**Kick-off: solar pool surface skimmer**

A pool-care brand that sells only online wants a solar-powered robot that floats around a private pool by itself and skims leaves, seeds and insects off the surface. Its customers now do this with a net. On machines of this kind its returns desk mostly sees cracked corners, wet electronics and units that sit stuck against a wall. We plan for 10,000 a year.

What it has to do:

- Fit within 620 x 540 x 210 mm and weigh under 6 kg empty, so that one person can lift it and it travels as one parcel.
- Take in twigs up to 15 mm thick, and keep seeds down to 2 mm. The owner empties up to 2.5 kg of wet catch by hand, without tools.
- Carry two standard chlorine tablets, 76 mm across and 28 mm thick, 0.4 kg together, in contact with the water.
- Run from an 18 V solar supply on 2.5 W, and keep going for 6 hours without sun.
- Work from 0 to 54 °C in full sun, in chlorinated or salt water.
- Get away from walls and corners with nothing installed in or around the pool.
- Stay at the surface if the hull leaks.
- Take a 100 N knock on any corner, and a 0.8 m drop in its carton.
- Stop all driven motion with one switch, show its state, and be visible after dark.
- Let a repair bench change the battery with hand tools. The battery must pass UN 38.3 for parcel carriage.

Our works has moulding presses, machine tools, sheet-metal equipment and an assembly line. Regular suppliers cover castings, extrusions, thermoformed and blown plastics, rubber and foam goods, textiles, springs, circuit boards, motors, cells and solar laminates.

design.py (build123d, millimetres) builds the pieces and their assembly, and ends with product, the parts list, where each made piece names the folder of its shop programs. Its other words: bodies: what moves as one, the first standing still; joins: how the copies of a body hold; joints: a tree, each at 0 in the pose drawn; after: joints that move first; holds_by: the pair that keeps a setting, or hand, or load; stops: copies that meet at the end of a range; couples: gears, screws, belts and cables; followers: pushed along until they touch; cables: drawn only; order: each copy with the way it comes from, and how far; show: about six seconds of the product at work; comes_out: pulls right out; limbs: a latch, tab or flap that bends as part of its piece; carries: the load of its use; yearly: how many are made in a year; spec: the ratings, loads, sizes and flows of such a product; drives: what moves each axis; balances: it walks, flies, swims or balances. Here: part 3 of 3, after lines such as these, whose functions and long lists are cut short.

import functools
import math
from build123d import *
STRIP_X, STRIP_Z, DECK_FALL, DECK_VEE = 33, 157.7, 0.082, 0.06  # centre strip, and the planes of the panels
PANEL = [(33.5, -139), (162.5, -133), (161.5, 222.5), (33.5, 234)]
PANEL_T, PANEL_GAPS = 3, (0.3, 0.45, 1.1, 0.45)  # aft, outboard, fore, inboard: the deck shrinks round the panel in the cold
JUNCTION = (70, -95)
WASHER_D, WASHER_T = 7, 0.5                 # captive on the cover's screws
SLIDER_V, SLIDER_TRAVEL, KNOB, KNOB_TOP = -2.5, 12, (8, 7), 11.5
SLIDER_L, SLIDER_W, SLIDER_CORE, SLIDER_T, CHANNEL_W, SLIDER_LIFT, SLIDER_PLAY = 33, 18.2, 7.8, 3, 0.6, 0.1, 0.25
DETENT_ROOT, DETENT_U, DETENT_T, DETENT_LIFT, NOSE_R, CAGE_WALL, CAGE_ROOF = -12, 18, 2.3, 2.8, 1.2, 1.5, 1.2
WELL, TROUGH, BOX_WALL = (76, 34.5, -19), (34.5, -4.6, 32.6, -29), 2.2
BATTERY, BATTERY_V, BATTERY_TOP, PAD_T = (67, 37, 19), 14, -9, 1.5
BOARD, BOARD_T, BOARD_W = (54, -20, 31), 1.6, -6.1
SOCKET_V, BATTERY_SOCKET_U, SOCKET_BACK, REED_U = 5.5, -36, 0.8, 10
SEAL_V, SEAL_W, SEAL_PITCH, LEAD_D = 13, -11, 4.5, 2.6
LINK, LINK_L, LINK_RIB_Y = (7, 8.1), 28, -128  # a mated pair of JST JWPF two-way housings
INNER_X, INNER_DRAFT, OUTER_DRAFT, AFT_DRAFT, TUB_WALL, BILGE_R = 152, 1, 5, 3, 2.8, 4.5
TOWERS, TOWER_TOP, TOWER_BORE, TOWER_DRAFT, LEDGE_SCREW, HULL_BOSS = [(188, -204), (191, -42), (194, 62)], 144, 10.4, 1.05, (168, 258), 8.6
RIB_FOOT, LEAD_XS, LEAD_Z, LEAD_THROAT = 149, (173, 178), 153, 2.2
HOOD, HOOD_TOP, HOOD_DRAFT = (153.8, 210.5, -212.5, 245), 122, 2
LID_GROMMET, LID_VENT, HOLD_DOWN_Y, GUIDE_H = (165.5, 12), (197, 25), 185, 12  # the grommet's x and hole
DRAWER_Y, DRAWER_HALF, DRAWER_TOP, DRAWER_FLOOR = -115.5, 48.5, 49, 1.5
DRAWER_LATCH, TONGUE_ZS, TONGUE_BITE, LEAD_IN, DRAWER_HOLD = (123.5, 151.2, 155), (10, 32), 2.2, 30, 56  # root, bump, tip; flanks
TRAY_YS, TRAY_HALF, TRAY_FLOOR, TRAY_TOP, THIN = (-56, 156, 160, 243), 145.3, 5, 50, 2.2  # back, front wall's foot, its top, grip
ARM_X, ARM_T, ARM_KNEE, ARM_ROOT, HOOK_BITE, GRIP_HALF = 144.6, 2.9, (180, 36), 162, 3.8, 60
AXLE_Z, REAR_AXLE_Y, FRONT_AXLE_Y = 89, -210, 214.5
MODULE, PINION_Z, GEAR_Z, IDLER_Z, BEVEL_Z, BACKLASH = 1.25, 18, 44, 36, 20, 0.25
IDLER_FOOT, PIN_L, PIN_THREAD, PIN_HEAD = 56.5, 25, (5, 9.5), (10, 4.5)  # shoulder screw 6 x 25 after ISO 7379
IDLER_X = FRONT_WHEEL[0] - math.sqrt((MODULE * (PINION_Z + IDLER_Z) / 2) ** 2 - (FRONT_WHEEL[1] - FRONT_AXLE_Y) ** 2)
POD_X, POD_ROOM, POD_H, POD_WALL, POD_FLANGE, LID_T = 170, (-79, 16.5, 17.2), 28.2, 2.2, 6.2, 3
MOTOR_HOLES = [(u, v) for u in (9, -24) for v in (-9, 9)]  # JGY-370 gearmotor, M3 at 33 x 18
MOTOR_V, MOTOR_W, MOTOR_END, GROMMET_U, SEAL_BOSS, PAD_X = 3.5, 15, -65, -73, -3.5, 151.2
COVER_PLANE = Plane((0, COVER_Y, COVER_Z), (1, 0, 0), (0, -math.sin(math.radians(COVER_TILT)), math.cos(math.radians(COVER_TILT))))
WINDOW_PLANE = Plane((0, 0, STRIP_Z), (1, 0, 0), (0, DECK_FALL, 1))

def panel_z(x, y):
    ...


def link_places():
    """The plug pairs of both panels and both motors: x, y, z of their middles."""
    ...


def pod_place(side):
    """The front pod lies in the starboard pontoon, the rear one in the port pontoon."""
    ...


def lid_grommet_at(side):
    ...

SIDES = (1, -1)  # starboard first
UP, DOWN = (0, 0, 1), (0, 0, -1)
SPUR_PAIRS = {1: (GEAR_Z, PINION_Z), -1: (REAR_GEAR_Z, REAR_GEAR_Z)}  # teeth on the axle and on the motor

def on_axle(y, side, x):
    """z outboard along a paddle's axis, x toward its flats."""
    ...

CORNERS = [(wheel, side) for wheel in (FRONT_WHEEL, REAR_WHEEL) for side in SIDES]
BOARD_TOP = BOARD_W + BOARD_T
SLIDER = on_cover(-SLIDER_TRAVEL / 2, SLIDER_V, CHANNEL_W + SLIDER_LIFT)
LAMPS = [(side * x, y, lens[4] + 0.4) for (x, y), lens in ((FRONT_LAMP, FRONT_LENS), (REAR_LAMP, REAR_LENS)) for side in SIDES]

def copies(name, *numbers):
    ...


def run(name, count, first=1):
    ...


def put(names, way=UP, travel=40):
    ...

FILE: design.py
def lead(*points):
    """A two-core lead through (place, direction) pairs; it is drawn as one round."""
    return {"d": LEAD_D, "finish": "black rubber", "through": [["hull", [round(v, 2) for v in p], [round(v, 3) for v in Vector(*d).normalized()]] for p, d in points]}


def in_box(place, direction):
    return tuple(COVER_PLANE.from_local_coords(place)), tuple(COVER_PLANE.from_local_coords(direction) - COVER_PLANE.origin)


def harness(side):
    """One side's loom, from its plug through the seal to the rear lamp, the front lamp and the sockets of motor and panel; then these two's own leads."""
    # At each JWPF plug and socket the cores are sleeved to 1.5 with glue-lined shrink tube, which fills the wire seals
    out, back, fore, aft = (side, 0, 0), (-side, 0, 0), (0, 1, 0), (0, -1, 0)
    starts = []
    for k in range(4):
        v = SEAL_V + (k - 1.5) * SEAL_PITCH
        starts.append([in_box((side * (BOARD[0] + 1.5), SOCKET_V + 4 * (k - 1.5), BOARD_TOP + 2.7), out), in_box((side * (WELL[0] - 3), v, SEAL_W), out), in_box((side * (WELL[0] + 6), v, SEAL_W), out)])
    ys = [start[-1][0][1] for start in starts]
    forks = lambda x: [((side * x, y, LEAD_Z), fore) for y in (-150, TOWERS[1][1], TOWERS[2][1] + 4)]
    front, rear = (Vector(*LAMPS[k + (side < 0)]) + Vector(0, 0, 2.6) for k in (0, 2))
    panel, motor = (Vector(*link_places()[k + (side < 0)]) for k in (0, 2))
    half, slant, hook, pod = Vector(0, LINK_L / 2, 0), Vector(side, -1, 0).normalized(), Vector(-side, 2, 0).normalized(), pod_place(side)
    at_pod = lambda u, w: tuple(pod.from_local_coords((u, MOTOR_V, w)))
    x, y = lid_grommet_at(side)
    into_pod = [((side * x, y, HOOD_TOP + 4), DOWN), ((side * x, y, HOOD_TOP - 5), DOWN), ((side * (POD_X - 10.5), y, 101), DOWN), (at_pod(GROMMET_U, -1.8), out), (at_pod(GROMMET_U, MOTOR_W - 8), out), (at_pod(MOTOR_END, MOTOR_W), (0, side, 0))]
    to_socket = [((145, ys[2], 150), out), *forks(LEAD_XS[0])[:2], ((LEAD_XS[0], -30, LEAD_Z), fore)] if side > 0 else [((motor.X + 24, ys[2], 150), out)]
    junction = (side * (JUNCTION[0] + 12), JUNCTION[1], panel_z(JUNCTION[0] + 12, JUNCTION[1]) - PANEL_T - 4.5)
    return [
        lead(*starts[0], ((side * 150, ys[0], 145), out), ((side * 172, -208, 143), (side * 0.4, -1, 0)), (tuple(rear - slant * 3), tuple(slant))),
        lead(*starts[1], ((side * 148, ys[1], 149), out), *forks(LEAD_XS[1]), ((side * LEAD_XS[1], 80, LEAD_Z), fore), ((front.X, HOLD_DOWN_Y - 6, HOOD_TOP + 4), fore), ((front.X, HOLD_DOWN_Y + 3, HOOD_TOP + 4), fore),
             ((front.X + side * 3.2, 242, front.Z), fore), (tuple(front - hook * 3), tuple(hook))),
        lead(*starts[2], *to_socket, (tuple(motor - half), fore)), lead((tuple(motor + half), fore), ((side * (x - 14), y + (6 if side < 0 else -2), 143), (side, 0, -0.6)), *into_pod),
        lead(*starts[3], (tuple(panel - half), fore)), lead((tuple(panel + half), fore), (junction, back)),
    ]


def battery_lead(way):
    """Plus, minus or thermistor."""
    u, w = BATTERY_SOCKET_U + 2 * way, BATTERY_TOP - BATTERY[2] / 2 + 3
    points = [((u, BATTERY_V - BATTERY[1] / 2 + 0.5, w), (0, -1, 0)), ((u, BOARD[1] - 4, w), (0, -1, 0)), ((u, BOARD[1] - 11, (w + BOARD_TOP + 2.7) / 2), UP), ((u, BOARD[1] - 1.5, BOARD_TOP + 2.7), (0, 1, 0))]
    return {**lead(*(in_box(*p) for p in points)), "d": 1.6}


def made(material, finish, folder):
    return {"folder": folder, "material": material, "finish": finish}


def stainless(size):
    return {"bought": size, "material": "stainless steel 316", "finish": "stainless steel"}


def threaded(name, d, pitch, length, grams):
    return {**stainless(name), "grams": grams, "threads": [{"male": True, "d": d, "pitch": pitch, "from": [0, 0, 0], "to": [0, 0, -length]}]}


WHITE, BLUE, BLACK, NATURAL, GREY = "#f3f1ec plastic", "#35307f plastic", "black plastic", "#e8e4d8 plastic", "#9a9da0 plastic"
MADE = [
    ("ASA", WHITE, ["Deck"]), ("ASA", BLUE, ["Starboard pontoon", "Port pontoon"]), ("foam", "white foam", ["Starboard float", "Port float", "Drawer float"]),
    ("ASA", BLACK, ["Starboard panel clip", "Port panel clip", "Switch slider", "Paddle", "Paddle hub", "Starboard lid", "Port lid", "Drawer rail"]), ("ASA", GREY, ["Electronics box", "Battery clamp", "Pod housing", "Pod lid"]),
    ("PC", "clear", ["Window", "Starboard front lens", "Port front lens", "Starboard rear lens", "Port rear lens", "Light pipe"]), ("PC", WHITE, ["Control cover"]), ("PC", BLACK, ["Switch cage"]),
    ("PET", "#47478a plastic", ["Label"]), ("FR4", "green", ["Control board"]), ("foam", "dark grey foam", ["Battery pad", "Cover gasket", "Pontoon gasket"]),
    ("silicone", "dark grey rubber", ["Cable seal"]),
    ("acetal (POM)", NATURAL, ["Paddle bush", "Spindle bush", "Paddle gear", "Rear gear", "Bevel gear", "Idler gear", "Pinion"]),
    ("PP", BLACK, ["Baffle", "Wheel hub", "Debris tray", "Tablet drawer"]), ("PP", WHITE, ["Mesh retainer"]), ("fabric", "white fabric", ["Filter mesh"]),
    ("TPE", "black rubber", ["Tyre"]), ("stainless steel 316", "stainless steel", ["Front axle", "Rear axle", "Spindle", "Rear spindle"]),
]
GEARMOTOR = "JGY-370 DC worm gear motor 6 V 3 W, 37:1, 210 rpm, with suppression capacitor"
PANEL_RATING = {"bought": "laminated solar panel 18 V 7 W with potted junction", "material": "glass-fibre laminate", "finish": "#37322f plastic", "grams": 280}
BOUGHT = {
    "Starboard solar panel": {**PANEL_RATING, "bought": PANEL_RATING["bought"] + ", right hand"},
    "Port solar panel": {**PANEL_RATING, "bought": PANEL_RATING["bought"] + ", left hand"},
    "Gearmotor": {"bought": GEARMOTOR, "finish": "zinc steel", "grams": 155, "threads": [{"male": False, "d": 3, "pitch": 0.5, "from": [u, v, 0], "to": [u, v, 9]} for u, v in MOTOR_HOLES]},
    "Gearmotor shaft": {"bought": GEARMOTOR, "finish": "stainless steel", "grams": 10},
    "Battery": {"bought": "lithium-ion battery pack 2S 18650, 7.4 V 2.6 Ah, with protection circuit and thermistor", "finish": "#2d62b8 plastic", "grams": 100},
    "Night lamp": {"bought": "potted blue 5 mm LED lamp, 3 V 20 mA, with two-core lead", "finish": "#bcd4ff plastic", "grams": 1},
    "Lip seal": {"bought": "shaft lip seal 6 x 12 x 4, NBR", "material": "rubber NBR", "finish": "black rubber", "grams": 0.5},
    "Pod seal": {"bought": "O-ring 85 x 2, silicone", "material": "silicone", "finish": "dark grey rubber", "grams": 1},
    "Grommet": {"bought": "push-in cable grommet for a hole of 6 and a lead of 2.6, silicone", "material": "silicone", "finish": "dark grey rubber", "grams": 0.2},
    "Lid grommet": {"bought": "split cable grommet for a hole of 12 and a lead of 2.6, EPDM", "material": "rubber EPDM", "finish": "black rubber", "grams": 0.9},
    "Vent": {"bought": "ePTFE membrane vent on a self-adhesive polyester ring, 10 across, IP68", "material": "PET", "finish": "white plastic", "grams": 0.05},
    "Lead socket": {"bought": "JST JWPF sealed housing 02T-JWPF-VSLE-S, 3 A", "material": "PBT-GF30", "finish": "white plastic", "grams": 0.9},
    "Lead plug": {"bought": "JST JWPF sealed plug 02R-JWPF-VSLE-S, 3 A", "material": "PBT-GF30", "finish": "white plastic", "grams": 0.7},
    "Harness socket": {"bought": "JST PH header S8B-PH-SM4-TB, 2 A", "material": "PA6", "finish": NATURAL, "grams": 0.7},
    "Harness plug": {"bought": "JST PH plug PHR-8, 2 A", "material": "PA6", "finish": "white plastic", "grams": 0.6},
    "Battery socket": {"bought": "JST PH header S3B-PH-SM4-TB, 2 A", "material": "PA6", "finish": NATURAL, "grams": 0.3},
    "Battery plug": {"bought": "JST PH plug PHR-3, 2 A", "material": "PA6", "finish": "white plastic", "grams": 0.3},
    "Switch magnet": {"bought": "MAGNET 4x2"}, "Cover insert": {"bought": "INSERT M3x5"}, "Idler insert": {"bought": "INSERT M5x9.5"},
    "Hull screw": stainless("TAPPING 4.2x16"),
    "Cover screw": threaded("six-lobe pan head screw M3 x 12 after ISO 14583, with captive washer", 3, 0.5, 12 - WASHER_T, 1),
    "Idler pin": threaded("shoulder screw after ISO 7379, shoulder 6 x 25, thread M5 x 9.5, with locking patch", PIN_THREAD[0], 0.8, PIN_THREAD[1], 9.5),
    # These two pass a wet wall. Each is sold with an O-ring in a groove under its head; the head is drawn plain
    "Motor screw": threaded("self-sealing pan head screw M3 x 8, with O-ring seal and locking patch", 3, 0.5, 8, 0.8),
    "Pod screw": threaded("self-sealing pan head thread-forming screw 2.9 x 13, with O-ring seal", 2.9, -1.3, 13, 1),
    **{name: stainless("TAPPING 2.9x13") for name in ("Clamp screw", "Board screw", "Lid screw", "Mesh screw")},
    "Gear clip": stainless("DIN6799 4"),
}
NAMES = {1: "Starboard", -1: "Port"}
BUMPERS = ["starboard front bumper", "port front bumper", "starboard rear bumper", "port rear bumper"]
AXLE_GEARS, MOTOR_PINIONS = {1: "Paddle gear-1", -1: "Rear gear-1"}, {1: "Pinion-3", -1: "Rear gear-2"}
NORMAL, INWARD, ACROSS = list(COVER_PLANE.z_dir), list(-COVER_PLANE.z_dir), (1, 0, 0)


def pod_steps(n, side):
    out, back = (side, 0, 0), (-side, 0, 0)
    return {"group": f"pod {n}", "steps": [
        {"put": [f"Pod housing-{n}"]}, put(f"Lip seal-{n}", back, 10), put(f"Grommet-{n}", back, 10), put([f"Gearmotor-{n}", f"Gearmotor shaft-{n}"], out, 50),
        put(run("Motor screw", 4, 4 * n - 3), back, 25), put(MOTOR_PINIONS[side], back, 15), put(f"Pod seal-{n}", out, 10), put(f"Pod lid-{n}", out, 10), put(run("Lid screw", 6, 6 * n - 5), out, 20)]}


def paddle_steps(n, axle_name):
    steps = [{"put": [f"Paddle-{n}"]}]
    for k, side in enumerate(SIDES):
        hub = 2 * n - 1 + k
        steps += [{"group": f"stub {hub}", "steps": [{"put": [f"{axle_name}-{k + 1}"]}, put(f"Paddle hub-{hub}", (-side, 0, 0), 20)]}, put(f"@stub {hub}", (side, 0, 0), 25)]
    return {"group": f"paddle {n}", "steps": steps}


def pontoon_steps(n, side):
    return [{"put": [f"{NAMES[side]} pontoon-1"]}, put(copies("Paddle bush", n, n + 2), (-side, 0, 0), 15), put(copies("Lip seal", n + 2, n + 4), (-side, 0, 0), 15), put([f"Spindle bush-{n}", f"Idler insert-{n}"], UP, 60)]


def clip_on(name, place, travel=60):
    """An E-clip goes on with its mouth ahead."""
    return put(name, tuple(-place.x_axis.direction), travel)

def drive_steps(n, side):
    """Gears, pod, float and lid of one pontoon, and the rear wheel that stands on the lid."""
    y, name = FRONT_AXLE_Y if side > 0 else REAR_AXLE_Y, NAMES[side]
    lid = [{"put": [f"{name} lid-1"]}, put([f"Lip seal-{n + 6}", f"Pontoon gasket-{n}"], DOWN, 45), put([f"Paddle bush-{n + 4}", f"Spindle bush-{n + 2}", f"Vent-{n}"], UP, 20)]
    return [
        {"put": [AXLE_GEARS[side]], "path": [[side * (37 if side > 0 else 12), 0, 0], [0, 0, 100]]}, clip_on(f"Gear clip-{n}", on_axle(y, side, 0)),
        {"put": [f"Bevel gear-{n}"], "path": [[side * 15, 0, 0], [0, 0, 60]]},
        {"put": [f"Idler gear-{n}"], "path": [[-side * 2, -42, 0], [0, 0, 60]], "aside": {f"Bevel gear-{n}": [-side * 8, 0, 0]}}, put(f"Idler pin-{n}", UP, 70),
        put(f"Pinion-{n}", UP, 60), put(f"Spindle-{n}", UP, 70),
        {"put": [f"@pod {n}"], "path": [[0, -side * 4, 0], [0, 0, 100]]}, put(run("Pod screw", 2, 2 * n - 1), (-side, 0, 0), 20), put(f"{name} float-1", UP, 150),
        {"group": f"lid {n}", "steps": lid}, put(f"@lid {n}", UP, 80), put(f"Lid grommet-{n}", UP, 15), put(f"Rear spindle-{n}", UP, 20), put(f"@wheel {n + 2}", UP, 50)]


def wheel_steps(n):
    return {"group": f"wheel {n}", "steps": [{"put": [f"Wheel hub-{n}"]}, put(f"Tyre-{n}", UP, 25)]}


def panel_steps(side):
    x, y = PANEL[1]
    hinge = {"at": [side * x, y, panel_z(x, y)], "axis": [0, side, -side * DECK_FALL], "angle": 1.8}
    return [{"put": [f"{NAMES[side]} solar panel-1"], "turn": hinge, "path": [[-side * 4.5, 0, -0.15], [0, 0, 60]]}, put(run(f"{NAMES[side]} panel clip", 4), UP, 15)]


def switch_to(place):
    return [{"move": move, "seconds": seconds} for move, seconds in ((DETENTS_BENT, 0.05), ({"switch": place}, 0.35), (DETENTS_HOME, 0.05))]


def latch(name, of, box, at, axis, most):
    """box is in the piece's coordinates; at and axis are in the product's."""
    return {"name": name, "of": of, "box": [[min(a, b) for a, b in zip(*box)], [max(a, b) for a, b in zip(*box)]], "at": list(at), "axis": list(axis), "range": [0, most]}


TRAY_LATCHES = [latch(f"{NAMES[s].lower()} tray latch", "Debris tray-1", [(s * (ARM_X - 20), ARM_ROOT, TRAY_FLOOR - 1), (s * INNER_X, TRAY_YS[3] + 1, TRAY_TOP)], [s * (ARM_X - ARM_T / 2), ARM_ROOT, 20], [0, 0, s], 4.9) for s in SIDES]
DRAWER_LATCHES = [latch(f"{name} drawer latch", "Tablet drawer-1", [(DRAWER_LATCH[0] + 1, s * (DRAWER_HALF - 8.5), TONGUE_ZS[0] - 0.7), (DRAWER_LATCH[2] + 0.7, s * DRAWER_HALF, TONGUE_ZS[1] + 0.7)],
                        [DRAWER_LATCH[0] + 1, DRAWER_Y + s * (DRAWER_HALF - 6.3), sum(TONGUE_ZS) / 2], [0, 0, -s], 5.8) for name, s in (("fore", 1), ("aft", -1))]
DETENTS = [latch(f"{name} switch detent", "Switch slider-1", [(DETENT_ROOT + 1.2, s * (SLIDER_W / 2 - DETENT_T - 0.5), -1), (DETENT_U + 3.2, s * SLIDER_W, SLIDER_T + 1)],
                 (SLIDER * Pos(DETENT_ROOT + 1.2, s * (SLIDER_W - DETENT_T) / 2, SLIDER_T / 2)).position, COVER_PLANE.z_dir * -s, 5.9) for name, s in (("fore", 1), ("aft", -1))]
DETENTS_BENT, DETENTS_HOME, TRAY_FREED, TRAY_HOOKED = ({limb["name"]: share * limb["range"][1] for limb in limbs} for limbs in (DETENTS, TRAY_LATCHES) for share in (1, 0))

product = {
    "name": "Floating solar pool skimmer robot",
    "yearly": 10000,
    "pieces": {**{name: made(material, finish, name.lower().replace(" ", "_")) for material, finish, names in MADE for name in names}, **BOUGHT},
    "bodies": {
        "hull": ["Deck-1"],
        "front paddle": ["Paddle-1", AXLE_GEARS[1], "Gear clip-1"] + run("Paddle hub", 2) + run("Front axle", 2) + run("Bevel gear", 2),
        "rear paddle": ["Paddle-2", AXLE_GEARS[-1], "Gear clip-2"] + run("Paddle hub", 2, 3) + run("Rear axle", 2),
        "front motor": ["Gearmotor shaft-1", MOTOR_PINIONS[1]], "rear motor": ["Gearmotor shaft-2", MOTOR_PINIONS[-1]],
        "starboard idler": ["Idler gear-1"], "port idler": ["Idler gear-2"],
        **{name: [f"Wheel hub-{n}", f"Tyre-{n}"] + ([f"Spindle-{n}", f"Pinion-{n}"] if n < 3 else [f"Rear spindle-{n - 2}"]) for n, name in enumerate(BUMPERS, 1)},
        "tray": ["Debris tray-1", "Filter mesh-1", "Mesh retainer-1"] + run("Mesh screw", 6), "drawer": ["Tablet drawer-1", "Drawer float-1"],
        "switch": ["Switch slider-1", "Switch magnet-1"],
    },
    # No hard press fit stands alone: each bush is shut in by a seal, a wheel or a spindle's shoulder.
    "joins": [[name, "Deck-1", "press"] for name in run("Cover insert", 12)]  # knurled, and melted in
    + [[name, "Deck-1", "press"] for name in run("Spindle bush", 2, 5)] + [[f"Lead plug-{n}", f"Lead socket-{n}", "press"] for n in range(1, 5)]
    + [[name, "Deck-1", "glue"] for name in run("Starboard panel clip", 4) + run("Port panel clip", 4)]
    + [[f"{NAMES[s]} {end} lens-1", "Deck-1", "glue"] for end in ("front", "rear") for s in SIDES]
    + [[f"Night lamp-{n}", f"{NAMES[s]} {end} lens-1", "glue"] for n, (end, s) in enumerate(((end, s) for end in ("front", "rear") for s in SIDES), 1)]
    + [[name, f"{NAMES[s]} pontoon-1", "press"] for n, s in enumerate(SIDES, 1) for name in copies("Paddle bush", n, n + 2) + copies("Lip seal", n + 2, n + 4) + [f"Spindle bush-{n}", f"Idler insert-{n}"]]
    + [[name, f"{NAMES[s]} lid-1", "press"] for n, s in enumerate(SIDES, 1) for name in (f"Paddle bush-{n + 4}", f"Lip seal-{n + 6}", f"Spindle bush-{n + 2}", f"Lid grommet-{n}")]
    + [[f"{name}-{n}", f"{NAMES[s]} lid-1", "glue"] for n, s in enumerate(SIDES, 1) for name in ("Pontoon gasket", "Vent")] + [["Vent-3", "Electronics box-1", "glue"]]
    + [[f"Paddle hub-{n}", f"Paddle-{(n + 1) // 2}", "glue"] for n in range(1, 5)]
    + [[f"Paddle hub-{n}", name, "overmould"] for n, name in enumerate(run("Front axle", 2) + run("Rear axle", 2), 1)]
    + [[f"Tyre-{n}", f"Wheel hub-{n}", "overmould"] for n in range(1, 5)]
    + [[f"{a}-{n}", f"{b}-{n}", "press"] for a, b in (("Lip seal", "Pod housing"), ("Grommet", "Pod housing"), ("Harness plug", "Harness socket")) for n in (1, 2)]  # all plugs hold by their friction locks
    + [[name, "Electronics box-1", "press"] for name in run("Cable seal", 2)]
    + [[name, "Control board-1", "solder"] for name in run("Harness socket", 2) + ["Battery socket-1"]]
    + [[name, "Control cover-1", "glue"] for name in run("Light pipe", 3) + ["Switch cage-1", "Label-1"]] + [["Label-1", name, "glue"] for name in run("Light pipe", 3)]
    + [["Window-1", "Deck-1", "snap"], ["Battery plug-1", "Battery socket-1", "press"], ["Switch magnet-1", "Switch slider-1", "glue"], ["Drawer float-1", "Tablet drawer-1", "press"], ["Battery pad-1", "Electronics box-1", "glue"]],
    "joints": [{"name": f"{end} paddle", "type": "hinge", "on": "hull", "moves": f"{end} paddle", "at": [0, y, AXLE_Z], "axis": [-1, 0, 0]} for end, y in (("rear", REAR_AXLE_Y), ("front", FRONT_AXLE_Y))]
    + [{"name": f"{end} motor", "type": "hinge", "on": "hull", "moves": f"{end} motor", "at": list(pod_place(s).origin), "axis": [-1, 0, 0]} for end, s in (("rear", -1), ("front", 1))]
    + [{"name": f"{NAMES[s].lower()} idler", "type": "hinge", "on": "hull", "moves": f"{NAMES[s].lower()} idler", "at": [s * IDLER_X, FRONT_AXLE_Y, IDLER_FOOT + 12], "axis": list(UP)} for s in SIDES]
    + [{"name": name, "type": "hinge", "on": "hull", "moves": name, "at": [s * w[0], w[1], w[2]], "axis": list(UP)} for name, (w, s) in zip(BUMPERS, CORNERS)]
    + [{"name": "tray", "type": "slide", "on": "hull", "moves": "tray", "at": [0, 90, TRAY_TOP], "axis": [0, 1, 0], "range": [0, 295], "comes_out": True, "after": TRAY_FREED},
       {"name": "drawer", "type": "slide", "on": "hull", "moves": "drawer", "at": [175, DRAWER_Y, DRAWER_TOP], "axis": list(ACROSS), "range": [0, 350], "comes_out": True},
       {"name": "switch", "type": "slide", "on": "hull", "moves": "switch", "at": list(SLIDER.position), "axis": list(ACROSS), "range": [0, SLIDER_TRAVEL], "holds_by": ["Switch slider-1", "Switch cage-1"],
        "after": DETENTS_BENT}],  # the finger's push itself bends the detents over their ramps
    "limbs": TRAY_LATCHES + DRAWER_LATCHES + DETENTS,
    "followers": [{"joint": limb["name"], "between": [limb["of"], "Starboard pontoon-1"], "toward": -1} for limb in DRAWER_LATCHES],
    "stops": [{"joint": "switch", "at": at, "between": ["Switch slider-1", "Switch cage-1"]} for at in (0, SLIDER_TRAVEL)]
    + [{"joint": "tray", "at": 0, "between": ["Debris tray-1", "Port pontoon-1"]}, {"joint": "drawer", "at": 0, "between": ["Tablet drawer-1", "Starboard pontoon-1"]}],
    "couples": [{"follows": f"{end} motor", "drive": f"{end} paddle", "ratio": -SPUR_PAIRS[s][0] / SPUR_PAIRS[s][1], "between": [MOTOR_PINIONS[s], AXLE_GEARS[s]]} for end, s in (("front", 1), ("rear", -1))]
    + [{"follows": f"{NAMES[s].lower()} idler", "drive": "front paddle", "ratio": s, "between": [f"Idler gear-{n}", f"Bevel gear-{n}"]} for n, s in enumerate(SIDES, 1)]
    + [{"follows": BUMPERS[n - 1], "drive": f"{NAMES[s].lower()} idler", "ratio": -IDLER_Z / PINION_Z, "between": [f"Pinion-{n}", f"Idler gear-{n}"]} for n, s in enumerate(SIDES, 1)],
    # Each gearmotor runs free at 210 rpm, and gives 0.053 N m at 0.5 A and 0.11 at the driver's limit of 1 A; the spur stages, 44:18 in front and 31:31 aft, pass 92%.
    # The rear paddle pushes with 0.2 N at 90 rpm and with 0.8 N at 180, where the water takes 0.02 N m.
    "drives": [{"joint": "rear paddle", "by": ["Gearmotor-2", "Gearmotor shaft-2"], "rated": 0.049, "peak": 0.1, "speed": 1140},
               {"joint": "front paddle", "by": ["Gearmotor-1", "Gearmotor shaft-1"], "rated": 0.12, "peak": 0.25, "speed": 180}],
    # Afloat it draws 75, and 77 with two tablets, so the paddles dip about 20. The pontoons are sealed; with both holed, the floats still bear it, deck awash.
    "balances": True,  # it swims
    "carries": [{"on": ["Tablet drawer-1"], "newtons": 4}, {"on": ["Debris tray-1"], "newtons": 25}],  # two tablets; a clogged tray lifted out full
    # Rails: panels, 18 V 0.8 A, through D1 and D2 to the converter U1, which gives the system 8.4 V 1 A whatever the pack's temperature; 3.3 V 30 mA from U2 for the controller U3.
    # The battery, 7.4 V 2 A, on BT1, feeds the system through F1 and D9, and is charged through Q2, which U3 closes only between 0 and 45 C on the pack's thermistor.
    # J1, port loom: panel; rear motor on bridge A of U4 (1 A limit); two night lamps on Q1.
    # J2, starboard loom: panel; front motor on bridge B of U4 (1 A limit); two night lamps on Q1.
    # The slider's magnet closes the reed switch SW1, which wakes U4: off, it cuts both drives. No brakes, encoders or fans.
    "cables": harness(1) + harness(-1) + [battery_lead(way) for way in (-1, 0, 1)],
    # The underbody is built upright and shut with its lids. Each loom is made and tested on the bench with its plug, seal, lamps and two sockets, and goes into the deck before
    # that is lowered, with the front wheels lying in their slots. Panels and motors come with their own plugs, which are reached from the channel.
    "order": [
        *pontoon_steps(1, 1), pod_steps(1, 1), pod_steps(2, -1), paddle_steps(1, "Front axle"), paddle_steps(2, "Rear axle"), *[wheel_steps(n) for n in range(1, 5)], {"group": "port side", "steps": pontoon_steps(2, -1)},
        put("@paddle 1", (-1, 0, 0), 60), put("@paddle 2", (-1, 0, 0), 40), put(run("Drawer rail", 2), (-1, 0, 0), 20), put("@port side", (-1, 0, 0), 60), put("Baffle-1", UP, 60), *drive_steps(1, 1), *drive_steps(2, -1),
        {"group": "board", "steps": [{"put": ["Control board-1"]}, put(run("Harness socket", 2) + ["Battery socket-1"], NORMAL, 10)]},
        {"group": "box", "steps": [{"put": ["Electronics box-1"]}, put(["Vent-3", "Battery pad-1"], NORMAL), put("Battery-1", NORMAL), put("Battery clamp-1", NORMAL), put(run("Clamp screw", 2), NORMAL),
                                   put("@board", NORMAL), put(run("Board screw", 4), NORMAL), {"put": ["Battery plug-1"], "path": [list(COVER_PLANE.y_dir * -6), [20 * c for c in NORMAL]]}]},
        {"group": "slider", "steps": [{"put": ["Switch slider-1"]}, put("Switch magnet-1", INWARD, 10)]},
        {"group": "cover", "steps": [{"put": ["Control cover-1"]}, put(run("Light pipe", 3), INWARD, 15), put("@slider", NORMAL, 15), put("Switch cage-1", NORMAL, 15), put("Label-1", NORMAL, 15)]},
        {"group": "topside", "steps": [
            {"put": ["Deck-1"]}, put(run("Cover insert", 12), UP, 15), put(run("Spindle bush", 2, 5), DOWN, 40), put("Window-1", WINDOW_PLANE.z_dir, 25), *panel_steps(1), *panel_steps(-1),
            *[step for n, (end, s) in enumerate(((end, s) for end in ("front", "rear") for s in SIDES), 1)
              for step in ({"group": f"lamp {n}", "steps": [{"put": [f"{NAMES[s]} {end} lens-1"]}, put(f"Night lamp-{n}", UP, 15)]}, put(f"@lamp {n}", DOWN, 50))],
            put(run("Lead socket", 4), DOWN, 60), *[{"put": [f"Lead plug-{n}"], "path": [[0, 10, 0], [0, 0, -60]]} for n in (1, 2)], put("@box", NORMAL, 50),
            *[step for n, s in enumerate(SIDES, 1) for step in ({"put": [f"Harness plug-{n}"], "path": [[s * 6, 0, 0], [20 * c for c in NORMAL]]}, {"put": [f"Cable seal-{n}"], "path": [[s * 8, 0, 0], [0, 0, -60]]})],
            put("Cover gasket-1", NORMAL, 15), put("@cover", NORMAL, 30), put(run("Cover screw", 12), UP, 20), *[put(f"@wheel {n}", (0, 1, 0), 70) for n in (1, 2)]]},
        put("@topside", UP, 90), put(run("Hull screw", 8), DOWN, 150), *[{"put": [f"Lead plug-{n}"], "path": [[0, 10, 0], [0, 0, -160]]} for n in (3, 4)],
        {"group": "tray", "steps": [{"put": ["Debris tray-1"]}, put("Filter mesh-1", UP, 50), put("Mesh retainer-1", UP, 50), put(run("Mesh screw", 6), DOWN, 20)]}, put("@tray", (0, 1, 0), 340),
        {"group": "drawer", "steps": [{"put": ["Tablet drawer-1"]}, put("Drawer float-1", DOWN, 50)]}, put("@drawer", ACROSS, 380),
    ],
    "show": [*switch_to(SLIDER_TRAVEL), {"light": True, "seconds": 0.3},
             {"move": {"rear paddle": 1620, "front paddle": 540, BUMPERS[2]: -360, BUMPERS[3]: 360}, "seconds": 3, "steady": True},
             {"move": {"rear paddle": 540, "front paddle": 630}, "seconds": 1, "steady": True},
             *switch_to(0), {"move": TRAY_FREED, "seconds": 0.15}, {"move": {"tray": 220, "drawer": 200}, "seconds": 1.1}, {"move": TRAY_HOOKED, "seconds": 0.1}],
    "spec": {"size": [489, 559, 186], "grams": 5000, "volts": 18, "watts": 2.5, "run_hours": 6, "use": "outdoor, wet, swimming pool", "celsius": [0, 54]},
}
